Our atomic layer deposition reactors pulse precursor vapour into a flowing carrier gas. We need a normally closed, air-operated diaphragm valve with three ports for this, which also reports when it is open.

1. Volume: 3,000 a year. This is a premium product: purity and life come before price.
2. Gas: nitrogen, trimethylaluminium, water vapour and titanium tetrachloride, from vacuum to 8 bar, at ultrahigh purity. A failed gas barrier must be detectable from outside.
3. Carrier flows to the outlet whether the valve is open or shut. Once shut, it leaves no unswept pocket of precursor on the outlet side.
4. Flow from precursor port to outlet: Cv 0.5 or more, trimmed alike from valve to valve before delivery.
5. Ports: face seal 1/4. Measured from the centre of the mounting circle on the base, the sealing beads lie 39.2 mm left (precursor) and 42.6 mm right (outlet), both 11.2 mm up. The carrier bead lies 13 mm right and 64.1 mm up, facing up. Precursor and carrier ports have female nuts; the outlet is bare. Tube bores are 6.3 mm, and 4.6 mm for the carrier.
6. Mounting: four M5 threads on a 25.4 mm circle, at 45° to the line.
7. Air: 4 to 6 bar through a female 1/8 NPT inlet; our fitting is 13 mm across flats. Loss of air shuts the valve.
8. Signal: 24 V DC, PNP, high when open, on a male three-pin M8 plug that reaches 200 mm.
9. Heat: the gas-carrying parts run at up to 110 °C in a heater jacket. They are baked open at 180 °C, with the signal unit removed.
10. Space: at most 42 mm wide across the line and 120 mm high above the base, without lead and air fitting. Mass under 750 g.
11. Life: 10 million cycles.
12. The drive can be replaced without opening the gas path.

## Design

**What the brief comes down to**

The hardest cases are holding shut against 8 bar of gas and opening on only 4 bar of air, inside a 42 mm width.

**1. Keep the precursor's dead leg on the source side**

A two-port valve on a tee leaves a blind leg between seat and tee, which bleeds precursor after each pulse. So the junction goes inside the valve. Precursor waits in a central 5.8 mm orifice under the seat. Carrier enters a ring chamber round the seat, sweeps it both ways and leaves 120° further on. Feed and drain are 4.6 and 5.2 mm drillings, always open to each other.

**2. Lean the actuator away from the carrier port**

An upright actuator beside the upright carrier port needs 10.8 + 18.9 = 29.7 mm between axes. Its 30 mm boss would then overhang the precursor side by 12 mm. Stood on the body's top, it would also reach 40.6 + 85.8 = 126 mm at the sensor. Leaned 30° toward the precursor side, the valve is about 105 mm high. The price is about 1 mm between bonnet nut and carrier nut when the latter is slid back to 2.4 mm from its weld.

**3. Seal the gas with metal at the rim and plastic at the seat**

- The diaphragm is three 0.1 mm plies of spring-hard nickel alloy 625. Bending stress at a given curvature rises with thickness, so one 0.3 mm ply would see three times as much. I estimate 700 MPa when shut.
- Its rim lies on a bead 0.25 mm wide. The bonnet nut's 10 kN, estimated at 35 N m, gives 10,000 / 19.3 mm² = 520 MPa. That coins the 316L bead against the plies.
- The bonnet above is 17-4PH, so that it stays flat. Bonnet and button stay outside the gas.
- The seat is PFA, held by a folded lip in the body. At 350 N its 46 mm² crest bears 7.6 MPa.
- A cracked diaphragm leaks past the button into a chamber with a 1.6 mm test hole.

**4. Let a spring shut it, and two pistons open it**

The 301 spring has 3.6 mm wire, a mean diameter of 18.4 mm and 4 active coils. With a shear modulus of 70 GPa its rate is 70,000 × 3.6⁴ / (8 × 18.4³ × 4) = 59 N/mm. Compressed 5.9 mm shut and 6.7 mm open, it gives about 350 and 395 N.

With seal friction estimated at 64 N under air, opening takes 459 N, or 1,148 mm² at 4 bar. A single piston with the same rods would need a 40 mm bore. That leaves 1 mm of wall inside 42 mm, too little for the cap's thread.

Two pistons in bores of 31.5 and 33.5 mm give 727 + 829 mm², less 53 mm² on the top rod: 1,502 mm², or 601 N at 4 bar. A fixed divider keeps the upper chamber's air off the lower piston's back. The actuator stays 37.8 mm across.

**5. Bring the air down the middle**

Air passes through a hollow adjuster and the 3 mm bores of the rods, and leaves by cross holes under each piston. No outside pipe or supply duct in the wall is needed; the cylinder's wall has only a 1.2 mm vent for the space under the divider. The lower rod sits in a socket of the upper piston. That joint lies inside the upper air chamber, so it needs no seal. Two PTFE bushings guide the stem, and the 8.2 mm metal bores stay clear of the 7.84 mm rods.

**6. Trim the flow by the lift**

The orifice has 26 mm². The ring gap over the seat is smaller, an estimated 17 mm², so lift governs flow. The upper rod stops on the M6 x 0.5 adjuster after 0.8 mm; a tenth of a turn changes the lift by 0.05 mm. Thread locker then fixes it.

**7. Read the stem, not the air**

A pressure switch would report air even with a stuck stem. An M4 inductive sensor looks at a 430 steel ring on the upper piston instead. The gap is 1.25 mm shut and 0.45 mm open, either side of its 0.8 mm range. The ring also seats the spring on the aluminium.

**8. Weld on the port ends**

Glands cut in one piece with the body could not take captive nuts: the nut's 9.1 mm back bore does not pass the 12.65 mm collar. Each gland is turned separately and butt welded to a stub of equal wall; the precursor and carrier glands get their nuts first.

**Making 3,000 a year**

- Body: milled from 316L bar, boss turned, electropolished. Castings are out because pores trap gas.
- Glands: turned from 316L, electropolished.
- Female nuts and bonnet nut: turned from 316, threads silvered against galling.
- Bonnet, button and adjuster: turned.
- Seat and bushings: turned from rod.
- Diaphragm plies: blanked, stretched with the rim held, aged in forms.
- Cylinder, cap, pistons and divider: turned from 6061-T6 and coated. Aluminium helps the mass.
- Target: laser cut. Spring: coiled, ends ground.
- Bought: six FKM O-rings, the sensor with lead, label and plug, its lock nut, and sealing paste.

**Order of assembly**

1. Slip the nuts over their glands, weld the three glands, clean.
2. Press in the seat and fold the lip over it.
3. Lay in dry plies, bonnet and button. Tighten the greased bonnet nut to 35 N m.
4. Press the bushings into cylinder and cap; fit the greased O-rings.
5. Load lower piston, divider, upper piston, target and spring; screw on the cap with its adjuster.
6. Screw the actuator into the bonnet nut with air applied, so that the stem does not press on the seat.
7. Cycle hot, set the lift, lock the adjuster.
8. Run the lock nut onto the sensor from its sensing end, since it does not pass the sleeve or the plug. Screw in the unplugged sensor with the valve open, set the gap, lock and seal it.
9. Helium test, then bag.

**Check against the brief**

The sums below use the brief's figures. The program's ratings go further, to 10 bar of gas, 120 °C, a 200 °C bake and 6.2 bar of air. Those are to be proved by test: 10 bar on both sides of the seat would leave only 350 − 48 − 256 = 46 N of closing load.

1. Volume: every process above suits 3,000 a year. Cost: not costed.
2. Gas and purity: metal and PFA only in the gas path; helium leak and cleanliness to be tested. Shut with 8 bar under the seat, the load left is 350 − 48 friction without air − 96 mm² × 0.8 = 225 N. With 8 bar on the outlet side only, about 206 mm² of diaphragm acts on the button, and some 137 N is left. With 8 bar on both sides, about 256 mm² acts, and only some 97 N is left. The diaphragm's own spring-back comes off all three. The last is the thinnest margin, though there is then no difference to seal. Under vacuum, spring-back alone lifts the diaphragm, as the button only lies on it. It must beat about 256 mm² × 0.1 = 26 N over the whole lift, or the valve stays shut or opens only partly while the sensor reports it open. At full lift the dome is only about 0.13 mm below its free height, so little spring-back is left there. So the spring-back has to be worked out, and the dome or plies changed unless it stays between 26 and 97 N from shut to open. To be tested hot. Failure detection: met, by the test hole, though it shows a leak only once all three plies have cracked.
3. Carrier always open: met. Outlet side swept: by layout; how fast the last precursor clears, also from the fine gaps round the seat, is to be tested.
4. Cv: estimated 0.6 over the seat alone, to be tested. The drillings in series lower it, so the whole path is still to be calculated; below 0.5, lift or drillings must grow. Trim: provided by the adjuster; the match between valves is to be tested.
5. Ports: met. Beads at 19.8 + 19.4 = 39.2, 19.8 + 22.8 = 42.6 and 43.1 + 21 = 64.1 mm.
6. Mounting: met, four M5 threads 6.4 mm deep on a 25.4 mm circle, at 45°.
7. Air: met by calculation, 601 N against 459 N at 4 bar. Without air the spring shuts the valve, with the loads in 2. The fitting's corners sweep 7.5 mm; the sensor's paste begins 9 mm from the inlet's axis.
8. Signal: missed in hot running, where the sensor overheats (see 9). Otherwise met, with a 235 mm lead.
9. Heat: missed at the sensor, the rest to be tested. The sensor bears only 70 °C, so it must stay outside the jacket, and the heat climbing the actuator needs measuring. I estimate that the bonnet nut and its joints pass 0.35 W/K, while the actuator's 71 cm² shed only 0.07 W/K to still air. In a room at 25 °C the sensor then reaches about 25 + 85 × 0.35 / 0.42 = 96 °C. Before release it must give way to one that bears 110 °C, lead included. That one is not yet in the model that follows, costs more and may need more room in the cap. Removing it for a bake breaks its seal, and the gap must be set again.
10. Space and mass: met, 37.8 mm wide (limit 42), about 105 mm high (120), about 650 g (750).
11. Life: to be tested; I expect the diaphragm to decide it, and its 700 MPa must first be compared with the alloy's fatigue strength when hot. Five O-rings also slide 10 million × 1.6 mm = 16 km, so their wear needs the same test. PFA also beds in when hot, hence the cycling before the flow is set.
12. Drive: met, provided that the bonnet nut is held by its flats while the actuator's thread locker is broken. The actuator then unscrews from the bonnet nut, which keeps the diaphragm clamped. The new one needs its lift trimmed to the flow and its sensor gap set. A worn seat, though, means a new valve.

design.py (build123d, millimetres) builds the pieces and their assembly, and ends with product, the parts list, where each made piece names the folder of its shop programs. Its other words: bodies: what moves as one, the first standing still; joins: how the copies of a body hold; joints: a tree, each at 0 in the pose drawn; after: joints that move first; holds_by: the pair that keeps a setting, or hand, or load; flexible: thin and springy; stops: copies that meet at the end of a range; springs: their two ends; cables: drawn only; order: each copy with the way it comes from, and how far; show: about six seconds of the product at work; stands: false if it is held, hung or bolted down; mounted: what a wall, door or bench holds; set: formed after fitting; along: threaded on before the wire is fixed; hosted: borne by the machine named in part_of; bends: pressed aside as the other moves; part_of: the larger machine; in_place: wound, tied or threaded where it sits; yearly: how many are made in a year; spec: the ratings, loads, sizes and flows of such a product; harnesses: wires and cables with their ends, holds and runs, cut to length.

FILE: design.py
"""Three-port, normally closed ALD diaphragm valve with tandem pistons and a position sensor."""
from math import cos, radians, sqrt, tan

from build123d import *


EDGE = 0.3  # broken edges
LEAD = 0.7  # lead-in of threads and of bores that take a seal
PITCH, FINE = 1, 0.5
RELIEF_W, RELIEF_OUT, RELIEF_IN = 2, 1.5, 0.2  # thread reliefs: width, under and over the thread

# Body: X from the dose port to the outlet, Z up from the base toward the carrier port
BODY_W, BODY_H, BODY_T = 39.6, 40.6, 31.8
LEAN, RIDGE_X = 30, 5.2  # the slope, and where it leaves the top
SLOPE_L, BOSS_DOWN, HEEL_R = 31.2, 16, 8.5  # both lengths run down from the ridge
PORT_Z, CARRIER_X = 11.2, 13
STUB_D, STUB_H, STUB_R, RECESS_D = 8.5, 2.5, 1, 19.4  # weld stubs
FLOW_BORE, CARRIER_BORE, TUBE_D = 6.3, 4.6, 6.35  # high-flow and ordinary 1/4 inch ports
MOUNT_D, MOUNT_PITCH, MOUNT_CIRCLE, MOUNT_DEPTH, MOUNT_DRILL = 5, 0.8, 25.4, 6.4, 9  # M5

# The dose comes up through the seat. The carrier sweeps the ring chamber round it, from the feed to the drain
FEED_ANGLE, FEED_Z = 70, 25  # its place in the chamber, and where it meets the carrier port
DRAIN_ANGLE, DRAIN_X, DRAIN_D = -50, 13.5, 5.2  # likewise, to the outlet
LINK_CIRCLE, OVERRUN = 18.1, 0.8  # their mouths, and how far each port runs past its junction

# Valve stack: heights above the slope
BOSS_D, BOSS_H = 30, 11.5  # M30 x 1
REGISTER_D, REGISTER_PLAY = 26.8, 0.1
LIP_ID, LIP_OD, LIP_Z = 24.3, 24.8, 10  # a narrow bead, which the nut's 10 kN coin with 520 MPa
COVE_R, COVE_DEPTH = 0.5, 0.2  # the groove outside the bead
CHAMBER_D, CHAMBER_Z, ORIFICE, THROAT_D = 24, 8, 5.8, 6.8
SEAT_ID, SEAT_OD, SEAT_Z, SEAT_H, SEAT_GRIP = 7.8, 11.6, 8, 2.15, 0.08
SEAT_EDGE, SEAT_LEAD, SEAT_DISH = 0.1, 0.2, 0.08  # dished, so that under load all of its top bears
CRIMP_D, CRIMP_Z = 12.6, 9.7  # walls of the seat's groove
CRIMP, CRIMP_H = 0.2, 0.7  # the outer wall's top is pressed in over the seat's shoulder
PLIES, FOIL, DOME_H, DOME_BLEND = 3, 0.1, 0.85, 2  # 700 MPa at most when shut
BONNET_H, BONNET_CONE_D, BONNET_CONE_H, CLAMP_D = 3.4, 13.5, 0.8, 25.8
BUTTON_BORE, BUTTON_H, BUTTON_CROWN, PLAY = 12.5, 3.9, 55, 0.08
STROKE = 0.8
COVE_CIRCLE = LIP_OD + 2 * sqrt(COVE_R**2 - (COVE_R - COVE_DEPTH) ** 2)
CREST_ID, CREST_OD = SEAT_ID + 2 * SEAT_EDGE, SEAT_OD + SEAT_GRIP - 2 * (CRIMP + SEAT_EDGE)
BONNET_Z = LIP_Z + PLIES * FOIL
SHOULDER_Z = BONNET_Z + BONNET_H
BUTTON_Z = SEAT_Z + SEAT_H - SEAT_DISH + PLIES * FOIL - CREST_ID**2 / (8 * BUTTON_CROWN)
NUT_D, NUT_Z, NUT_TOP, NUT_AF, FLATS_H = 32.4, 0.6, 24, 30, 7
LEAK_D, LEAK_Z, LEAK_ANGLE = 1.6, 15.2, 10
LEAK_ROOM_D, LEAK_ROOM_TOP = 19, 16.5

# Actuator: heights above the cylinder's underside, valve shut
ACT_D, CYL_L, CAP_H, CYL_R, CAP_R = 37.8, 39.5, 10.5, 1.5, 2
ACT_TOP = CYL_L + CAP_H
VENT_D, VENT_Z = 1.2, 9.4
VENT_BORE, VENT_BORE_Z = 32.1, 8.5  # the lower O-ring passes the vent's edge untouched
NOSE_D, NOSE_L = 18, 7.5  # M18 x 1
BUSH_OD, BUSH_L, BUSH_GRIP, BUSH_SUNK = 11, 3.7, 0.08, 0.8
BUSH_ID = 8.06  # closes by its grip when pressed in
BARB_D, BARB_L, CATCH_D, CATCH_W = 11.4, 1, 11.5, 1.1  # the bushing's barb and its groove
ROD_D, ROD_BORE = 7.84, 8.2  # the two bushings guide the stem, with play left when hot; no metal rubs
ROD_SOCKET_D, ROD_SOCKET_L = ROD_D + PLAY, 2  # the lower rod centres the upper piston
LOW_BORE, UP_BORE, PISTON_PLAY = 31.5, 33.5, 0.3
FLOOR_Z, LOW_Z, DIVIDER_Z, UP_Z = 3, 3.8, 10.8, 16.6
PISTON_T, DIVIDER_T, FUNNEL = 4, 5, 1.4
ROD_TIP, ROD_JOINT, ROD_TOP = BUTTON_Z + BUTTON_H - NUT_TOP, UP_Z + ROD_SOCKET_L, 33.2
AIR_D, AIR_END, CROSS_D, CROSS_ZS = 3, 2, 1.5, (2.8, 15.5)
CORD, GROOVE_W, GLAND_DEPTH = 1.5, 2, 1.27  # O-rings squeezed 15%, to slide lightly
ROD_RING, LOW_RING, UP_RING = 5.5, 28, 30
LOW_ROD_SEALS, UP_ROD_SEAL = (-0.8, 12.6), 31
SPIGOT_D, SPIGOT_Z, CYL_THREAD_Z = 35, 32, 31.5  # M35 x 1
TARGET_ID, TARGET_OD, TARGET_T, TARGET_Z = 14.8, 32, 1, UP_Z + PISTON_T  # also the spring's seat
SPRING_Z, SPRING_TOP, SPRING_ROOM_D = TARGET_Z + TARGET_T, 46, 31.6
SPRING_OD, SPRING_WIRE, SPRING_COILS, SPRING_FREE = 22, 3.6, 4, 30.3
HUB_D, HUB_H, GUIDE_Z, GUIDE_TOP = 14.5, 2.7, 24.6, 34.5
ADJUSTER_D, ADJUSTER_L, ADJUSTER_KEY = 6, 6.5, 3  # M6 x 0.5
INLET_D, INLET_CORE, INLET_PITCH, INLET_TAPER = 10.24, 8.74, 0.941, 1 / 16  # 1/8-27 NPT, ASME B1.20.1
INLET_L, INLET_DEPTH = 7.5, 9.5
PIN_HOLE_D = 2.5  # for a pin spanner; they also vent the spring's room

# Face seal 1/4
BEAD_CIRCLE, BEAD_H, BEAD_R = 7.85, 0.4, 0.8
HEAD_D, COLLAR_D, HEAD_L, COLLAR_T, NECK_D = 11.4, 12.65, 4.8, 1.8, 8.9
FEMALE_AF, FEMALE_L, FEMALE_BACK_BORE, MOUTH_TO_BEAD = 19.05, 20.6, 9.1, 12.7
FEMALE_THREAD, FEMALE_PITCH, FEMALE_CORE, FEMALE_THREAD_L = 14.29, 1.411, 12.9, 10  # 9/16-18 UNF
FEMALE_D, FEMALE_BACK_D, FEMALE_BACK_L, TEST_D, TEST_Z = 21.6, 18.5, 2.6, 2.3, 7.5
FEMALE_WALL = FEMALE_L - MOUTH_TO_BEAD - HEAD_L
LONG_GLAND, SHORT_GLAND, WELD_L = 22.8, 21, 2
DOSE_GLAND = 19.4
TUBE_L, RAMP_L = 1.2, 1.8  # so short that the nut stays on the neck
CARRIER_NUT_GAP, DOSE_NUT_GAP = 2.4, 0.3  # from weld to nut; both nuts lie slid back

# Sensor and its lead
SENSOR_D, SENSOR_R, SENSOR_GAP = 4, 13.5, 0.45  # M4 x 0.5
SENSOR_Z, SLEEVE_Z = SPRING_Z + STROKE + SENSOR_GAP, ACT_TOP + 2.8
SLEEVE_AF, SLEEVE_L, FERRULE_D, FERRULE_L = 4.2, 6, 3.6, 3
PASTE_D, PASTE_H = 9, 2
LOCK_AF, LOCK_H = 7, 2.2
CABLE_D, CABLE_L, LABEL_AT = 2.8, 235, 52.5  # free lengths from the ferrule: to the plug, and to the label's middle
CABLE_Z = SLEEVE_Z + SLEEVE_L + FERRULE_L
CORE_MM2, SENSOR_AMPS, SIGNAL_AMPS = 0.09, 0.01, 0.1  # each core; the sensor's own draw and its greatest load
LABEL_W, LABEL_L, LABEL_T = 21, 22, 0.2
PLUG_D, PLUG_L, PLUG_TAIL_D, PLUG_TAIL_L, PLUG_TAPER_L = 8.6, 25, 7.4, 6, 7
INSERT_D, INSERT_L = 6.8, 14
RING_BORE, SOCKET_D, SOCKET_L, PIN_D, PIN_R = 6.2, 5.4, 6, 1, 1.7
NOTCH_ZS, NOTCH_W, RIBS, RIB_PITCH, RIB_W = (1.2, 3.4), 1, 7, 1.3, 0.6
KNURL_ROWS, KNURL_TEETH, KNURL_R, KNURL_H = 8, 20, 0.68, 0.24
RING_D, RING_L, RING_THREAD_D, RING_THREAD_L = 9.4, 7, 8, 4.4  # M8 x 1

# Where the screwed pieces come to rest, in degrees about their axes
NUT_TURN, CYL_TURN, CAP_TURN, CARRIER_NUT_TURN, DOSE_NUT_TURN = -2, -25, -68, -58, 118

ON_BASE = (Align.CENTER, Align.CENTER, Align.MIN)
SLOPE = Pos(RIDGE_X, 0, BODY_H) * Rot(0, -LEAN, 0) * Pos(-BOSS_DOWN, 0, 0)
OUTLET = Pos(BODY_W / 2, 0, PORT_Z) * Rot(0, 90, 0)
DOSE = Pos(-BODY_W / 2, 0, PORT_Z) * Rot(0, -90, 0)
CARRIER = Pos(CARRIER_X, 0, BODY_H + STUB_H)
MOUNTS = PolarLocations(MOUNT_CIRCLE / 2, 4, 45).locations
HEEL = (SLOPE * Pos(BOSS_DOWN - SLOPE_L, 0, 0)).position
HEEL_FOOT_Z = HEEL.Z + (HEEL.X + BODY_W / 2) / tan(radians(LEAN))
ORIFICE_DEPTH = CRIMP_Z + (SLOPE.position.Z - PORT_Z) / cos(radians(LEAN))
DOSE_DEPTH = BODY_W / 2 + (SLOPE * Pos(0, 0, CRIMP_Z - ORIFICE_DEPTH)).position.X + OVERRUN
OUTLET_DEPTH = BODY_W / 2 - DRAIN_X + OVERRUN
CARRIER_DEPTH = CARRIER.position.Z - FEED_Z + OVERRUN
LINKS = [((SLOPE * Rot(0, 0, angle) * Pos(LINK_CIRCLE / 2, 0, CHAMBER_Z)).position, Vector(end), d)
         for angle, end, d in ((FEED_ANGLE, (CARRIER_X, 0, FEED_Z), CARRIER_BORE),
                               (DRAIN_ANGLE, (DRAIN_X, 0, PORT_Z), DRAIN_D))]


def disc(d, z0, z1, mode=Mode.ADD):
    """A round length on the axis of the piece being built."""
    with Locations((0, 0, z0)):
        Cylinder(d / 2, z1 - z0, align=ON_BASE, mode=mode)


def bore(d, z0, z1):
    disc(d, z0, z1, Mode.SUBTRACT)


def cone(d0, d1, z0, z1, mode=Mode.ADD):
    with Locations((0, 0, z0)):
        Cone(d0 / 2, d1 / 2, z1 - z0, align=ON_BASE, mode=mode)


def groove(inner, outer, z0, z1):
    ring = Face(Wire.make_circle(outer / 2), [Wire.make_circle(inner / 2)])
    extrude(Pos(0, 0, z0) * ring, z1 - z0, dir=(0, 0, 1), mode=Mode.SUBTRACT)


def drilled(mouth, d, depth, angle=140):
    """A blind hole down from mouth, ending in the drill's point."""
    with Locations(mouth * Pos(0, 0, -depth)):
        Cylinder(d / 2, depth + 1.5, align=ON_BASE, mode=Mode.SUBTRACT)
        Cone(d / 2, 0, d / 2 / tan(radians(angle / 2)), rotation=(180, 0, 0), align=ON_BASE, mode=Mode.SUBTRACT)


def rims(*places):
    """The round edges at each (diameter, height)."""
    return [e for e in edges().filter_by(GeomType.CIRCLE) for d, z in places
            if abs(e.radius - d / 2) < 0.001 and (e.arc_center - Vector(0, 0, z)).length < 0.001]


def seal_groove(sealed_bore, z):
    groove(sealed_bore - 2 * GLAND_DEPTH, sealed_bore, z - GROOVE_W / 2, z + GROOVE_W / 2)


def bushing_seat(mouth_z):
    z = mouth_z + BUSH_SUNK
    bore(BUSH_OD, mouth_z, z + BUSH_L)
    bore(CATCH_D, z, z + CATCH_W)
    chamfer(rims((BUSH_OD, mouth_z)), EDGE)


def make_body(crimp=CRIMP):
    with BuildPart() as body:
        with BuildSketch(Plane.XZ) as side:
            Polygon((-BODY_W / 2, 0), (BODY_W / 2, 0), (BODY_W / 2, BODY_H), (RIDGE_X, BODY_H),
                    (HEEL.X, HEEL.Z), (-BODY_W / 2, HEEL_FOOT_Z), align=None)
            fillet(side.vertices().sort_by_distance((-BODY_W / 2, HEEL_FOOT_Z))[0], HEEL_R)
        extrude(amount=BODY_T / 2, both=True)
        with Locations((CARRIER_X, 0, BODY_H)):
            Cylinder(TUBE_D / 2, STUB_H, align=ON_BASE)
        fillet(body.edges(Select.LAST).filter_by(GeomType.CIRCLE).sort_by(Axis.Z)[0], STUB_R)
        with BuildSketch(Plane(OUTLET), Plane(DOSE)):
            Circle(RECESS_D / 2)
            Circle(STUB_D / 2, mode=Mode.SUBTRACT)
        extrude(amount=STUB_H, both=True, mode=Mode.SUBTRACT)
        add(SLOPE * boss(crimp))
        drilled(DOSE, FLOW_BORE, DOSE_DEPTH)
        drilled(SLOPE * Pos(0, 0, CRIMP_Z), ORIFICE, ORIFICE_DEPTH)
        drilled(CARRIER, CARRIER_BORE, CARRIER_DEPTH)
        drilled(OUTLET, FLOW_BORE, OUTLET_DEPTH)
        for mouth, end, d in LINKS:
            drilled(Plane(mouth, z_dir=mouth - end).location, d, (mouth - end).length, angle=118)
        for place in MOUNTS:
            drilled(place * Rot(180, 0, 0), MOUNT_D - MOUNT_PITCH, MOUNT_DRILL)
        with Locations(MOUNTS):
            bore(MOUNT_D, 0, MOUNT_DEPTH)
    return body.part


def boss(crimp):
    """The body's threaded boss, with sealing bead, ring chamber and seat groove."""
    with BuildPart() as part:
        disc(BOSS_D, 0, BOSS_H)
        chamfer(rims((BOSS_D, BOSS_H)), LEAD)
        groove(BOSS_D - RELIEF_OUT, BOSS_D, 0, RELIEF_W)
        bore(REGISTER_D, LIP_Z, BOSS_H)
        bore(CHAMBER_D, CRIMP_Z, LIP_Z)
        chamfer(rims((CHAMBER_D, LIP_Z)), (LIP_ID - CHAMBER_D) / 2)
        with Locations((0, 0, LIP_Z - COVE_DEPTH + COVE_R)):
            Torus(COVE_CIRCLE / 2, COVE_R, mode=Mode.SUBTRACT)
        cone(0, THROAT_D, CRIMP_Z - THROAT_D / 2, CRIMP_Z, Mode.SUBTRACT)
        groove(SEAT_ID, CHAMBER_D, CHAMBER_Z, CRIMP_Z)
        with BuildSketch(Plane.XZ):
            inner, outer, knee = SEAT_OD / 2, CRIMP_D / 2, CRIMP_Z - CRIMP_H
            Polygon((inner, SEAT_Z), (outer, CHAMBER_Z), (outer, knee), (outer - crimp, CRIMP_Z),
                    (inner - crimp, CRIMP_Z), (inner, knee), align=None)
        revolve()
    return part.part


def gland(length, passage=FLOW_BORE, tube_d=STUB_D, tube_l=WELD_L, ramp_l=EDGE):
    """A face seal 1/4 gland, standing on its weld end."""
    with BuildPart() as part:
        collar_z = length - HEAD_L
        disc(tube_d, 0, tube_l)
        cone(tube_d, NECK_D, tube_l, tube_l + ramp_l)
        disc(NECK_D, tube_l + ramp_l, collar_z)
        disc(COLLAR_D, collar_z, collar_z + COLLAR_T)
        disc(HEAD_D, collar_z, length - BEAD_H)
        chamfer(rims((HEAD_D, length - BEAD_H), (COLLAR_D, collar_z + COLLAR_T)), EDGE)
        with Locations((0, 0, length - BEAD_R)):
            Torus(BEAD_CIRCLE / 2, BEAD_R)
        bore(passage, 0, length)
    return part.part


def make_long_gland():
    return gland(LONG_GLAND)


def make_short_gland():
    return gland(SHORT_GLAND, CARRIER_BORE, TUBE_D, TUBE_L, RAMP_L)


def make_dose_gland():
    return gland(DOSE_GLAND)


def make_female_nut():
    with BuildPart() as nut:
        with BuildSketch(Plane.XZ):
            Polygon((0, 0), (FEMALE_BACK_D / 2, 0), (FEMALE_BACK_D / 2, FEMALE_BACK_L),
                    (FEMALE_D / 2, FEMALE_BACK_L + LEAD), (FEMALE_D / 2, FEMALE_L - LEAD),
                    (FEMALE_BACK_D / 2, FEMALE_L), (0, FEMALE_L), align=None)
        revolve()
        with BuildSketch():
            RegularPolygon(FEMALE_AF / 2, 6, major_radius=False)
        extrude(amount=FEMALE_L, mode=Mode.INTERSECT)
        bore(FEMALE_BACK_BORE, 0, FEMALE_WALL)
        bore(FEMALE_CORE, FEMALE_WALL, FEMALE_L)
        bore(FEMALE_THREAD, FEMALE_L - FEMALE_THREAD_L, FEMALE_L)
        chamfer(rims((FEMALE_BACK_D, 0), (FEMALE_BACK_BORE, 0), (FEMALE_THREAD, FEMALE_L)), EDGE)
        with Locations(Pos(0, 0, TEST_Z) * Rot(90, 0, 0)):
            Hole(TEST_D / 2)
    return nut.part


def make_seat():
    with BuildPart() as seat:
        d, wall, dish_z = SEAT_OD + SEAT_GRIP, CRIMP_Z - SEAT_Z, SEAT_H - SEAT_DISH
        disc(d, 0, wall - CRIMP_H)
        cone(d, d - 2 * CRIMP, wall - CRIMP_H, wall)
        cone(d - 2 * CRIMP, CREST_OD, wall, SEAT_H)
        bore(SEAT_ID, 0, SEAT_H)
        cone(SEAT_ID, CREST_ID, dish_z - SEAT_EDGE, dish_z, Mode.SUBTRACT)
        cone(CREST_ID, CREST_OD, dish_z, SEAT_H, Mode.SUBTRACT)
        chamfer(seat.edges().group_by(Axis.Z)[0], SEAT_LEAD)
    return seat.part


def dome(rim_d, z0, z1, height=DOME_H):
    """What lies between the diaphragm's free underside raised by z0 and by z1."""
    with BuildPart() as part:
        with BuildSketch(Plane.XZ):
            with BuildLine():
                for z in (z0, z1):
                    TangentArc((0, z + height), (LIP_ID / 2 - EDGE, z), tangent=(1, 0))
                    Line((LIP_ID / 2 - EDGE, z), (rim_d / 2, z))
                Line((0, z0 + height), (0, z1 + height))
                Line((rim_d / 2, z0), (rim_d / 2, z1))
            make_face()
            fillet(vertices().group_by(Axis.X)[1], DOME_BLEND)
        revolve()
    return part.part


def make_diaphragm():
    return dome(REGISTER_D - REGISTER_PLAY, 0, FOIL)


def make_bonnet():
    with BuildPart() as bonnet:
        disc(REGISTER_D - REGISTER_PLAY, 0, BONNET_H)
        chamfer(bonnet.edges().group_by(Axis.Z)[0], (REGISTER_D - REGISTER_PLAY - CLAMP_D) / 2)
        cone(CHAMBER_D, BONNET_CONE_D, 0, BONNET_CONE_H, Mode.SUBTRACT)
        bore(BUTTON_BORE, 0, BONNET_H)
        chamfer(bonnet.edges().group_by(Axis.Z)[-1], EDGE)
    return bonnet.part


def make_button():
    with BuildPart() as button:
        r = (BUTTON_BORE - PLAY) / 2
        with BuildSketch(Plane.XZ):
            with BuildLine():
                crown = TangentArc((0, 0), (r, r**2 / (2 * BUTTON_CROWN)), tangent=(1, 0))
                Polyline(crown @ 1, (r, BUTTON_H), (0, BUTTON_H), (0, 0))
            make_face()
            fillet(vertices().group_by(Axis.X)[-1], EDGE)
        revolve()
    return button.part


def make_bonnet_nut():
    with BuildPart() as nut:
        disc(NUT_D, NUT_Z, NUT_TOP)
        bore(BOSS_D, NUT_Z, SHOULDER_Z)
        bore(BOSS_D + RELIEF_IN, SHOULDER_Z - RELIEF_W, SHOULDER_Z)
        bore(LEAK_ROOM_D, SHOULDER_Z, LEAK_ROOM_TOP)
        bore(NOSE_D, LEAK_ROOM_TOP, NUT_TOP)
        chamfer(rims((NUT_D, NUT_Z), (NUT_D, NUT_TOP), (BOSS_D, NUT_Z), (NOSE_D, NUT_TOP)), EDGE)
        with BuildSketch(Plane.XY.offset(NUT_TOP)):
            Circle(NUT_D)
            RegularPolygon(NUT_AF / 2, 6, major_radius=False, mode=Mode.SUBTRACT)
        extrude(amount=-FLATS_H, mode=Mode.SUBTRACT)
        with Locations(Rot(0, 0, -LEAK_ANGLE) * Pos(0, 0, LEAK_Z) * Rot(0, 90, 0)):
            bore(LEAK_D, 0, NUT_D)
    return nut.part


def make_cylinder():
    with BuildPart() as cylinder:
        disc(ACT_D, 0, CYL_L)
        fillet(rims((ACT_D, 0)), CYL_R)
        disc(NOSE_D, -NOSE_L, 0)
        chamfer(rims((NOSE_D, -NOSE_L)), LEAD)
        groove(NOSE_D - RELIEF_OUT, NOSE_D, -RELIEF_W, 0)
        bushing_seat(-NOSE_L)
        bore(ROD_BORE, -NOSE_L, FLOOR_Z)
        bore(LOW_BORE, FLOOR_Z, VENT_BORE_Z)
        bore(VENT_BORE, VENT_BORE_Z, DIVIDER_Z)
        bore(UP_BORE, DIVIDER_Z, CYL_L)
        bore(SPIGOT_D + RELIEF_IN, CYL_THREAD_Z - RELIEF_W, CYL_THREAD_Z)
        bore(SPIGOT_D, CYL_THREAD_Z, CYL_L)
        chamfer(rims((ROD_BORE, FLOOR_Z)), FUNNEL)
        chamfer(rims((SPIGOT_D, CYL_L), (ACT_D, CYL_L)), EDGE)
        mouth_z = CYL_THREAD_Z - RELIEF_W
        cone(UP_BORE, SPIGOT_D - PITCH, mouth_z - FUNNEL, mouth_z, Mode.SUBTRACT)  # lead-ins for the O-rings
        cone(LOW_BORE, VENT_BORE, VENT_BORE_Z - LEAD, VENT_BORE_Z, Mode.SUBTRACT)
        with Locations(Pos(0, 0, VENT_Z) * Rot(-90, 0, 0)):
            bore(VENT_D, 0, ACT_D)
    return cylinder.part


def make_bushing():
    with BuildPart() as bushing:
        disc(BUSH_OD + BUSH_GRIP, 0, BUSH_L)
        cone(BARB_D, BUSH_OD + BUSH_GRIP, 0, BARB_L)
        bore(BUSH_ID, 0, BUSH_L)
        chamfer(bushing.edges().group_by(Axis.Z)[-1], EDGE)
        cone(BUSH_ID + LEAD, BUSH_ID, 0, LEAD, Mode.SUBTRACT)
    return bushing.part


def make_lower_piston():
    with BuildPart() as piston:
        d = LOW_BORE - PISTON_PLAY
        disc(d, LOW_Z, LOW_Z + PISTON_T)
        disc(ROD_D, ROD_TIP, ROD_JOINT)
        chamfer(rims((d, LOW_Z), (d, LOW_Z + PISTON_T), (ROD_D, ROD_TIP), (ROD_D, ROD_JOINT)), EDGE)
        seal_groove(LOW_BORE, LOW_Z + PISTON_T / 2)
        for z in LOW_ROD_SEALS:
            seal_groove(ROD_BORE, z)
        drilled(Pos(0, 0, ROD_JOINT), AIR_D, ROD_JOINT - AIR_END)
        with Locations([Pos(0, 0, z) * Rot(90, 0, 0) for z in CROSS_ZS]):
            Hole(CROSS_D / 2)
    return piston.part


def make_divider():
    with BuildPart() as divider:
        d = UP_BORE - PLAY
        disc(d, 0, DIVIDER_T)
        bore(ROD_BORE, 0, DIVIDER_T)
        chamfer(rims((d, 0), (d, DIVIDER_T)), EDGE)
        chamfer(rims((ROD_BORE, 0)), LEAD)
        chamfer(rims((ROD_BORE, DIVIDER_T)), FUNNEL)
        seal_groove(UP_BORE, DIVIDER_T / 2)
    return divider.part


def make_upper_piston():
    with BuildPart() as piston:
        d = UP_BORE - PISTON_PLAY
        disc(d, UP_Z, TARGET_Z)
        disc(HUB_D, TARGET_Z, TARGET_Z + HUB_H)
        disc(ROD_D, TARGET_Z, ROD_TOP)
        bore(ROD_SOCKET_D, UP_Z, ROD_JOINT)
        chamfer(rims((d, UP_Z), (d, TARGET_Z), (HUB_D, TARGET_Z + HUB_H), (ROD_D, ROD_TOP), (ROD_SOCKET_D, UP_Z)), EDGE)
        seal_groove(UP_BORE, UP_Z + PISTON_T / 2)
        seal_groove(ROD_BORE, UP_ROD_SEAL)
        bore(AIR_D, UP_Z, ROD_TOP)
    return piston.part


def make_sensor_target():
    with BuildPart() as target:
        disc(TARGET_OD, 0, TARGET_T)
        Hole(TARGET_ID / 2)
    return target.part


def make_cap():
    with BuildPart() as cap:
        disc(ACT_D, CYL_L, ACT_TOP)
        fillet(rims((ACT_D, ACT_TOP)), CAP_R)
        disc(SPIGOT_D, SPIGOT_Z, CYL_L)
        chamfer(rims((SPIGOT_D, SPIGOT_Z)), LEAD)
        groove(SPIGOT_D - RELIEF_OUT, SPIGOT_D, CYL_L - RELIEF_W, CYL_L)
        disc(HUB_D, GUIDE_Z, SPIGOT_Z)
        groove(HUB_D, SPRING_ROOM_D, SPIGOT_Z, SPRING_TOP)
        bushing_seat(GUIDE_Z)
        bore(ROD_BORE, GUIDE_Z, GUIDE_TOP)
        bore(ADJUSTER_D, GUIDE_TOP, ACT_TOP)
        for d, depth in ((INLET_CORE, INLET_DEPTH), (INLET_D, INLET_L)):
            cone(d - depth * INLET_TAPER, d, ACT_TOP - depth, ACT_TOP, Mode.SUBTRACT)
        chamfer(rims((HUB_D, GUIDE_Z), (INLET_D, ACT_TOP), (ROD_BORE, GUIDE_Z + BUSH_SUNK + BUSH_L)), EDGE)
        with Locations((-SENSOR_R, 0)):
            bore(SENSOR_D, SPRING_TOP, ACT_TOP)
        with PolarLocations(SENSOR_R, 2, 90):
            bore(PIN_HOLE_D, SPRING_TOP, ACT_TOP)
    return cap.part


def make_adjuster():
    with BuildPart() as adjuster:
        disc(ADJUSTER_D, 0, ADJUSTER_L)
        chamfer(adjuster.edges().filter_by(GeomType.CIRCLE), EDGE)
        with BuildSketch():
            RegularPolygon(ADJUSTER_KEY / 2, 6, major_radius=False)
        extrude(amount=ADJUSTER_L, mode=Mode.SUBTRACT)
    return adjuster.part


def make_spring():
    with BuildPart() as spring:
        disc(SPRING_OD, 0, SPRING_TOP - SPRING_Z)
        Hole(SPRING_OD / 2 - SPRING_WIRE)
    return spring.part


def make_o_ring(inside):
    with BuildPart() as ring:
        Torus((inside + CORD) / 2, CORD / 2)
    return ring.part


def make_sensor():
    with BuildPart() as sensor:
        disc(SENSOR_D, SENSOR_Z, SLEEVE_Z)
        with BuildSketch(Plane.XY.offset(SLEEVE_Z)):
            RegularPolygon(SLEEVE_AF / 2, 6, major_radius=False)
        extrude(amount=SLEEVE_L)
        disc(FERRULE_D, SLEEVE_Z + SLEEVE_L, CABLE_Z)
        with Locations((0, 0, SLEEVE_Z + SLEEVE_L + FERRULE_L / 2)):
            Torus(FERRULE_D / 2, EDGE, mode=Mode.SUBTRACT)  # crimped on the lead's jacket, as strain relief
    return sensor.part


def make_lock_nut():
    with BuildPart() as nut:
        with BuildSketch():
            RegularPolygon(LOCK_AF / 2, 6, major_radius=False)
        extrude(amount=LOCK_H)
        Hole(SENSOR_D / 2)
    return nut.part


def make_paste():
    with BuildPart() as paste:
        disc(PASTE_D, 0, PASTE_H)
        fillet(rims((PASTE_D, PASTE_H)), PASTE_H / 2)
        with BuildSketch():
            RegularPolygon(LOCK_AF / 2, 6, major_radius=False)
        extrude(amount=PASTE_H, mode=Mode.SUBTRACT)
    return paste.part


def make_label():
    with BuildPart() as label:
        with BuildSketch(Plane.YZ):
            Circle(CABLE_D / 2 + LABEL_T)
            Rectangle(LABEL_L, LABEL_T, align=(Align.MIN, Align.CENTER))
            Circle(CABLE_D / 2, mode=Mode.SUBTRACT)
        extrude(amount=LABEL_W / 2, both=True)
    return label.part


def make_plug():
    """M8 three-pin male plug, IEC 61076-2-104."""
    with BuildPart() as plug:
        grip_z, tip_z = PLUG_TAIL_L + PLUG_TAPER_L, PLUG_L + INSERT_L
        disc(PLUG_TAIL_D, 0, PLUG_TAIL_L)
        for z in NOTCH_ZS:  # strain relief
            groove(CABLE_D + 2 * NOTCH_W, PLUG_TAIL_D, z, z + NOTCH_W)
        Box(PLUG_TAIL_D - EDGE, NOTCH_W, PLUG_TAIL_L, align=ON_BASE)
        with Locations((0, 0, PLUG_TAIL_L)):
            Cone(PLUG_TAIL_D / 2, PLUG_D / 2, PLUG_TAPER_L, align=ON_BASE)
        disc(PLUG_D, grip_z, PLUG_L)
        fillet(rims((PLUG_D, PLUG_L)), LEAD)
        with Locations([(0, 0, grip_z + RIB_PITCH * (k - 1)) for k in range(RIBS)]):  # grip ribs
            Cylinder(PLUG_D / 2 + EDGE, RIB_W)
        disc(RING_BORE, PLUG_L, tip_z)
        disc(INSERT_D, PLUG_L + RING_L + RING_THREAD_L, tip_z)
        bore(SOCKET_D, tip_z - SOCKET_L, tip_z)
        with PolarLocations(PIN_R, 3, angular_range=270):
            disc(PIN_D, tip_z - SOCKET_L, tip_z - 1)
    return plug.part


def make_plug_ring():
    with BuildPart() as diamond:
        with BuildSketch(Plane.YZ.offset(RING_D / 2 - KNURL_H / 4)):
            RegularPolygon(KNURL_R, 4)
        extrude(amount=KNURL_H, taper=60)
    with BuildPart() as ring:
        disc(RING_D, 0, RING_L)
        for row in range(1, KNURL_ROWS + 1):
            z, stagger = row * RING_L / (KNURL_ROWS + 1), row * 180 / KNURL_TEETH
            with Locations((0, 0, z)), PolarLocations(0, KNURL_TEETH, stagger):
                add(diamond.part)
        disc(RING_THREAD_D, RING_L, RING_L + RING_THREAD_L)
        bore(RING_BORE, 0, RING_L + RING_THREAD_L)
    return ring.part


def at(place, z=0, x=0):
    return list((place * Pos(x, 0, z)).position)


def way(place, sign=1):
    return list(Plane(place).z_dir * sign)


def thread(male, d, pitch, z0, z1, place=Location()):
    return {"male": male, "d": d, "pitch": pitch, "from": at(place, z0), "to": at(place, z1)}


VALVE = Plane((0, 0, ACT_D / 2), x_dir=(0, -1, 0), z_dir=(-1, 0, 0)).location
STACK = VALVE * SLOPE
ACTUATOR = STACK * Pos(0, 0, NUT_TOP)
CAP = ACTUATOR * Rot(0, 0, CAP_TURN)
SENSOR = CAP * Pos(-SENSOR_R, 0, 0)
OUTLET_PORT, CARRIER_PORT, DOSE_PORT = VALVE * OUTLET, VALVE * CARRIER, VALVE * DOSE
PLUG = Pos(-144, -28.5, 4.9) * Rot(0, 0, 12) * Rot(0, 90, 0)
LABEL = Pos(-150, 80, 34) * Rot(0, 0, -13) * Rot(0, -8, 0) * Rot(84, 0, 0)
CABLE_LOOP = [[-181, 75, 29], [-195, 49, 23], [-199, 20, 16], [-192, -7, 9], [-174, -26, 5]]

if __name__ == "__main__":
    female_nut, rod_ring, up_ring = make_female_nut(), make_o_ring(ROD_RING), make_o_ring(UP_RING)
    ply, bushing = make_diaphragm(), make_bushing()
    assembly = Compound(children=[
        VALVE * make_body(),  # Body-1
        OUTLET_PORT * make_long_gland(),  # Long gland-1
        CARRIER_PORT * make_short_gland(),  # Short gland-1
        DOSE_PORT * make_dose_gland(),  # Dose gland-1
        CARRIER_PORT * Pos(0, 0, CARRIER_NUT_GAP) * Rot(0, 0, CARRIER_NUT_TURN) * female_nut,  # Female nut-1
        DOSE_PORT * Pos(0, 0, DOSE_NUT_GAP) * Rot(0, 0, DOSE_NUT_TURN) * female_nut,  # Female nut-2
        STACK * Pos(0, 0, SEAT_Z) * make_seat(),  # Seat-1
        *[STACK * Pos(0, 0, LIP_Z + k * FOIL) * ply for k in range(PLIES)],  # Diaphragm
        STACK * Pos(0, 0, BONNET_Z) * make_bonnet(),  # Bonnet-1
        STACK * Pos(0, 0, BUTTON_Z) * make_button(),  # Button-1
        STACK * Rot(0, 0, NUT_TURN) * make_bonnet_nut(),  # Bonnet nut-1
        ACTUATOR * Rot(0, 0, CYL_TURN) * make_cylinder(),  # Cylinder-1
        *[ACTUATOR * Pos(0, 0, z + BUSH_SUNK) * bushing for z in (-NOSE_L, GUIDE_Z)],  # Bushing
        ACTUATOR * make_lower_piston(),  # Lower piston-1
        ACTUATOR * Pos(0, 0, DIVIDER_Z) * make_divider(),  # Divider-1
        ACTUATOR * make_upper_piston(),  # Upper piston-1
        ACTUATOR * Pos(0, 0, TARGET_Z) * make_sensor_target(),  # Sensor target-1
        ACTUATOR * Pos(0, 0, SPRING_Z) * make_spring(),  # Spring-1
        CAP * make_cap(),  # Cap-1
        ACTUATOR * Pos(0, 0, ROD_TOP + STROKE) * make_adjuster(),  # Adjuster-1
        *[ACTUATOR * Pos(0, 0, z) * rod_ring for z in (*LOW_ROD_SEALS, UP_ROD_SEAL)],  # Rod O-ring
        ACTUATOR * Pos(0, 0, LOW_Z + PISTON_T / 2) * make_o_ring(LOW_RING),  # Lower O-ring-1
        *[ACTUATOR * Pos(0, 0, z) * up_ring for z in (DIVIDER_Z + DIVIDER_T / 2, UP_Z + PISTON_T / 2)],  # Upper O-ring
        SENSOR * make_sensor(),  # Sensor-1
        SENSOR * Pos(0, 0, ACT_TOP) * make_lock_nut(),  # Lock nut-1
        SENSOR * Pos(0, 0, ACT_TOP) * make_paste(),  # Paste-1
        LABEL * make_label(),  # Cable tag-1
        PLUG * make_plug(),  # Plug-1
        PLUG * Pos(0, 0, PLUG_L) * make_plug_ring(),  # Plug ring-1
    ])

WETTED, STAINLESS, ALUMINIUM = "stainless steel 316L", "stainless steel 316", "aluminium 6061-T6"
UP, DOWN = way(STACK), way(STACK, -1)
NUTS = [("carrier nut", CARRIER_PORT, SHORT_GLAND - HEAD_L - FEMALE_WALL - CARRIER_NUT_GAP),
        ("dose nut", DOSE_PORT, DOSE_GLAND - HEAD_L - FEMALE_WALL - DOSE_NUT_GAP)]
DIAPHRAGMS = [f"Diaphragm-{k + 1}" for k in range(PLIES)]
GAS_PATH = ["Body-1", "Long gland-1", "Short gland-1", "Dose gland-1", "Seat-1", "Diaphragm-1"]
PLUG_NAME = "M8 three-pin plug, moulded on the sensor's lead"

product = {
    "name": "ALD pneumatic diaphragm valve",
    "yearly": 3000,
    "pieces": {
        "Body": {"folder": "body", "material": WETTED, "finish": "stainless steel", "set": True,
                 "threads": [thread(True, BOSS_D, PITCH, RELIEF_W, BOSS_H, SLOPE),
                             *[thread(False, MOUNT_D, MOUNT_PITCH, 0, MOUNT_DEPTH, place) for place in MOUNTS]]},
        "Long gland": {"folder": "long_gland", "material": WETTED, "finish": "polished stainless steel"},
        "Short gland": {"folder": "short_gland", "material": WETTED, "finish": "polished stainless steel"},
        "Dose gland": {"folder": "dose_gland", "material": WETTED, "finish": "polished stainless steel"},
        "Female nut": {"folder": "female_nut", "material": STAINLESS, "finish": "stainless steel",
                       "threads": [thread(False, FEMALE_THREAD, FEMALE_PITCH, FEMALE_L - FEMALE_THREAD_L, FEMALE_L)]},
        "Seat": {"folder": "seat", "material": "PFA", "finish": "white plastic"},
        "Diaphragm": {"folder": "diaphragm", "material": "nickel alloy 625",
                      "finish": "polished stainless steel", "flexible": True},
        "Bonnet": {"folder": "bonnet", "material": "stainless steel 17-4PH", "finish": "stainless steel"},
        "Button": {"folder": "button", "material": STAINLESS, "finish": "stainless steel"},
        "Bonnet nut": {"folder": "bonnet_nut", "material": STAINLESS, "finish": "stainless steel",
                       "threads": [thread(False, BOSS_D, PITCH, NUT_Z, SHOULDER_Z - RELIEF_W),
                                   thread(False, NOSE_D, PITCH, LEAK_ROOM_TOP, NUT_TOP)]},
        "Cylinder": {"folder": "cylinder", "material": ALUMINIUM, "finish": "#0c35a8 paint",
                     "threads": [thread(True, NOSE_D, PITCH, -NOSE_L, -RELIEF_W),
                                 thread(False, SPIGOT_D, PITCH, CYL_THREAD_Z, CYL_L)]},
        "Bushing": {"folder": "bushing", "material": "PTFE", "finish": "black plastic"},  # carbon-filled
        "Lower piston": {"folder": "lower_piston", "material": ALUMINIUM, "finish": "aluminium"},
        "Divider": {"folder": "divider", "material": ALUMINIUM, "finish": "aluminium"},
        "Upper piston": {"folder": "upper_piston", "material": ALUMINIUM, "finish": "aluminium"},
        "Sensor target": {"folder": "sensor_target", "material": "stainless steel 430", "finish": "stainless steel"},
        "Spring": {"folder": "spring", "material": "stainless spring steel 301",
                   "finish": "stainless steel"},
        "Cap": {"folder": "cap", "material": ALUMINIUM, "finish": "aluminium",
                "threads": [thread(True, SPIGOT_D, PITCH, SPIGOT_Z, CYL_L - RELIEF_W),
                            thread(False, ADJUSTER_D, FINE, GUIDE_TOP, ACT_TOP - INLET_DEPTH),
                            thread(False, INLET_D, INLET_PITCH, ACT_TOP - INLET_L, ACT_TOP),
                            thread(False, SENSOR_D, FINE, SPRING_TOP, ACT_TOP, Pos(-SENSOR_R, 0))]},
        "Adjuster": {"folder": "adjuster", "material": STAINLESS, "finish": "stainless steel",
                     "threads": [thread(True, ADJUSTER_D, FINE, 0, ADJUSTER_L)]},
        "Rod O-ring": {"bought": f"ORING {ROD_RING}x{CORD}", "material": "rubber FKM"},
        "Lower O-ring": {"bought": f"ORING {LOW_RING}x{CORD}", "material": "rubber FKM"},
        "Upper O-ring": {"bought": f"ORING {UP_RING}x{CORD}", "material": "rubber FKM"},
        "Sensor": {"bought": "inductive sensor M4 x 0.5, range 0.8 mm, 10 to 30 V DC 0.3 W, PNP normally open, "
                             f"{SIGNAL_AMPS} A short-circuit proof, with {CABLE_L} mm lead",
                   "finish": "stainless steel", "material": "stainless steel 303", "grams": 4,
                   "threads": [thread(True, SENSOR_D, FINE, SENSOR_Z, SLEEVE_Z)]},
        "Lock nut": {"bought": f"ISO4035 M{SENSOR_D}x{FINE}", "finish": "stainless steel"},
        "Paste": {"bought": "tamper-evident sealing paste", "finish": "#1650b4 plastic", "grams": 0.1,
                  "material": "resin"},  # an air-drying lacquer
        "Cable tag": {"bought": "self-adhesive cable flag label", "finish": "white plastic", "material": "PET", "grams": 0.2},
        "Plug": {"bought": PLUG_NAME, "finish": "black plastic", "material": "TPU", "grams": 3},
        "Plug ring": {"bought": PLUG_NAME, "finish": "nickel", "material": "brass C360", "grams": 3,
                      "hosted": True,  # it screws into the reactor's socket
                      "threads": [thread(True, RING_THREAD_D, PITCH, RING_L, RING_L + RING_THREAD_L)]},
    },
    "bodies": {
        "frame": ["Body-1"],
        # Button and pistons only lie on each other, pressed together by spring, air and diaphragm
        "stem": ["Button-1", "Lower piston-1", "Upper piston-1", "Sensor target-1", "Lower O-ring-1", "Upper O-ring-2",
                 "Rod O-ring-1", "Rod O-ring-2", "Rod O-ring-3"],
        "carrier nut": ["Female nut-1"],
        "dose nut": ["Female nut-2"],
        "plug ring": ["Plug ring-1"],
    },
    "joins": [
        # Automatic TIG butt welds: the body turns about the port under a fixed, slanted torch
        *[[f"{name} gland-1", "Body-1", "weld"] for name in ("Long", "Short", "Dose")],
        ["Seat-1", "Body-1", "crimp"],
        ["Bushing-1", "Cylinder-1", "press"],  # once the PTFE has crept, its barb holds it
        ["Bushing-2", "Cap-1", "press"],
        # Seated with 20 N m on thread locker, so that undoing the air fitting turns neither
        ["Cap-1", "Cylinder-1", "glue"],
        ["Cylinder-1", "Bonnet nut-1", "glue"],
        ["Adjuster-1", "Cap-1", "glue"],  # thread locker, once the flow is set
        ["Paste-1", "Lock nut-1", "glue"],
    ],
    "joints": [
        # Adjuster and sensor also turn in their threads until the maker sets and locks them
        {"name": "lift", "type": "slide", "on": "frame", "moves": "stem", "at": at(ACTUATOR), "axis": UP,
         "range": [0, STROKE]},
        # The nuts are loose and captive until they are screwed onto the line's fittings
        *[{"name": name, "type": "turn-slide", "on": "frame", "moves": name, "at": at(port), "axis": way(port),
           "range": {"slide": [0, slide]}, "holds_by": "hand"} for name, port, slide in NUTS],
        {"name": "plug ring", "type": "hinge", "on": "frame", "moves": "plug ring", "at": at(PLUG), "axis": way(PLUG)},
    ],
    "stops": [{"joint": "lift", "at": STROKE, "between": ["Upper piston-1", "Adjuster-1"]},
              {"joint": "lift", "at": 0, "between": ["Button-1", "Seat-1"]}],  # the diaphragm lies between
    "springs": [{"copy": "Spring-1", "from": ["stem", at(ACTUATOR, SPRING_Z)], "to": ["frame", at(ACTUATOR, SPRING_TOP)]}],
    "bends": [[copy, "Button-1"] for copy in DIAPHRAGMS],
    "harnesses": [{
        # Bought with the sensor: potted and crimped in its ferrule, and moulded into the plug's notched tail
        "name": "Sensor lead", "after": "@sensor",
        "ends": {"sensor": {"on": "Sensor-1", "by": "lead", "at": at(SENSOR, CABLE_Z), "out": UP},
                 "plug": {"on": "Plug-1", "drawn": "Plug-1", "by": "M8 3", "at": at(PLUG), "out": way(PLUG, -1)}},
        # The label is stuck round the jacket and rides on it; the installer ties the lead to the reactor
        "holds": {"label": {"by": "Cable tag-1", "at": at(LABEL), "along": list(-Plane(LABEL).x_dir)}},
        "runs": [["sensor", LABEL_AT, "label", CABLE_L - LABEL_AT, *CABLE_LOOP, "plug"]],
        # Pins and colours of IEC 60947-5-2; the reactor's controller gives the supply and loads pin 4 to 0 V
        "cables": [{"kind": f"3x{CORE_MM2} PUR cable", "d": CABLE_D, "from": "sensor", "to": "plug",
                    "cores": [["+24V", "1", "1", "brown", SENSOR_AMPS + SIGNAL_AMPS],
                              ["0V", "3", "3", "blue", SENSOR_AMPS],
                              ["VALVE_OPEN", "4", "4", "black", SIGNAL_AMPS]]}]}],
    "order": [
        {"put": ["Body-1"]},
        # Each gland is welded with its nut run up to the collar, clear of the torch
        {"put": ["Long gland-1"], "from": way(OUTLET_PORT), "travel": 15},
        {"group": "carrier end", "steps": [
            {"put": ["Female nut-1"]},
            {"put": ["Short gland-1"], "from": way(CARRIER_PORT), "travel": 30}]},
        {"put": ["@carrier end"], "from": way(CARRIER_PORT), "travel": 20},
        {"group": "dose end", "steps": [
            {"put": ["Female nut-2"]},
            {"put": ["Dose gland-1"], "from": way(DOSE_PORT), "travel": 30}]},
        {"put": ["@dose end"], "from": way(DOSE_PORT), "travel": 20},
        *[{"put": [copy], "from": UP, "travel": 40} for copy in ("Seat-1", *DIAPHRAGMS, "Bonnet-1", "Button-1")],
        # 35 N m, with PTFE grease on the silvered thread and shoulder: the bonnet stays still on the dry plies
        {"put": ["Bonnet nut-1"], "from": UP, "travel": 40},
        # O-rings, their bores and the button's side get a film of PTFE grease
        {"group": "lower piston", "steps": [
            {"put": ["Lower piston-1"]},
            {"put": ["Rod O-ring-1"], "from": DOWN, "travel": 20},
            {"put": ["Rod O-ring-2", "Lower O-ring-1"], "from": UP, "travel": 20}]},
        {"group": "divider", "steps": [
            {"put": ["Divider-1"]},
            {"put": ["Upper O-ring-1"], "from": UP, "travel": 10}]},
        {"group": "upper piston", "steps": [
            {"put": ["Upper piston-1"]},
            {"put": ["Rod O-ring-3", "Upper O-ring-2"], "from": UP, "travel": 20}]},
        {"group": "cap", "steps": [
            {"put": ["Cap-1"]},
            {"put": ["Bushing-2"], "from": DOWN, "travel": 10},
            {"put": ["Adjuster-1"], "from": UP, "travel": 20}]},
        {"group": "actuator", "steps": [
            {"put": ["Cylinder-1"]},
            {"put": ["Bushing-1"], "from": DOWN, "travel": 10},
            *[{"put": [copy], "from": UP, "travel": 55}
              for copy in ("@lower piston", "@divider", "@upper piston", "Sensor target-1", "Spring-1", "@cap")]]},
        # Screwed in by a collet wrench round the cylinder, with air holding the pistons up
        {"put": ["@actuator"], "from": UP, "travel": 30},
        # The sensor comes with its lead, label and plug, so the lock nut goes on from the sensing end
        {"group": "sensor", "steps": [
            {"put": ["Sensor-1", "Cable tag-1", "Plug-1", "Plug ring-1"]},
            {"put": ["Lock nut-1"], "from": DOWN, "travel": 35}]},
        # Screwed in after the actuator, and unplugged: the whole lead turns with it and takes no twist
        {"put": ["@sensor"], "from": UP, "travel": 35},
        {"put": ["Paste-1"], "in_place": "poured"},  # dabbed on from a tube
    ],
    "show": [
        *[{"move": {f"{name}.slide": slide, f"{name}.turn": 360}, "seconds": 1.2} for name, _, slide in NUTS],
        *[{"move": {"lift": lift}, "seconds": 0.6} for lift in (STROKE, 0) * 3],
    ],
    "stands": False,
    "mounted": ["Body-1"],
    "part_of": "gas line of an ALD reactor",
    "spec": {
        # A female port is nut and gland together, with the nut run up to the collar
        "mates": [["Long gland-1", "face seal 1/4 gland", at(OUTLET_PORT, LONG_GLAND), way(OUTLET_PORT)],
                  ["Female nut-1", "face seal 1/4 female"], ["Female nut-2", "face seal 1/4 female"],
                  ["Cap-1", "NPT 1/8"], ["Body-1", "M5"], ["Body-1", f"PCD {MOUNT_CIRCLE}"],
                  ["Plug ring-1", f"M{RING_THREAD_D}x{PITCH}"]],
        "wetted": GAS_PATH, "vacuum": GAS_PATH, "meets": ["N2", "trimethylaluminium", "H2O", "TiCl4"],
        # The valve's temperatures; it is baked open. Sensor and lead bear 70 C, so they stay outside
        # the heater's jacket, and come off for an oven
        "bar": 10, "range_c": [0, 120], "bake_c": 200, "volts": 24, "watts": 0.3, "grams": 650,
        "flows": [
            {"of": "nitrogen", "bar": 10, "in": at(DOSE_PORT, DOSE_GLAND - 2), "out": at(OUTLET_PORT, LONG_GLAND - 2),
             "open": {"lift": STROKE}, "shut": {"lift": 0},
             "bore": DRAIN_D},  # of the drillings; over the seat it is a ring gap of 17 mm2, Cv about 0.6
            {"of": "nitrogen", "bar": 10, "in": at(CARRIER_PORT, SHORT_GLAND - 2), "out": at(OUTLET_PORT, LONG_GLAND - 2),
             "bore": CARRIER_BORE},
            *[{"of": "air", "bar": 6.2, "in": at(ACTUATOR, ACT_TOP - 2), "out": at(ACTUATOR, z - 0.4, HUB_D / 2)}
              for z in (LOW_Z, UP_Z)]],
        "work": [{"drive": "lift", "by": "fluid", "out": "lift", "travel": STROKE, "rated": 525}],
        "loads": [{"in": "Body-1", "bar": 10}, {"in": "Cylinder-1", "bar": 6.2}],
    },
}
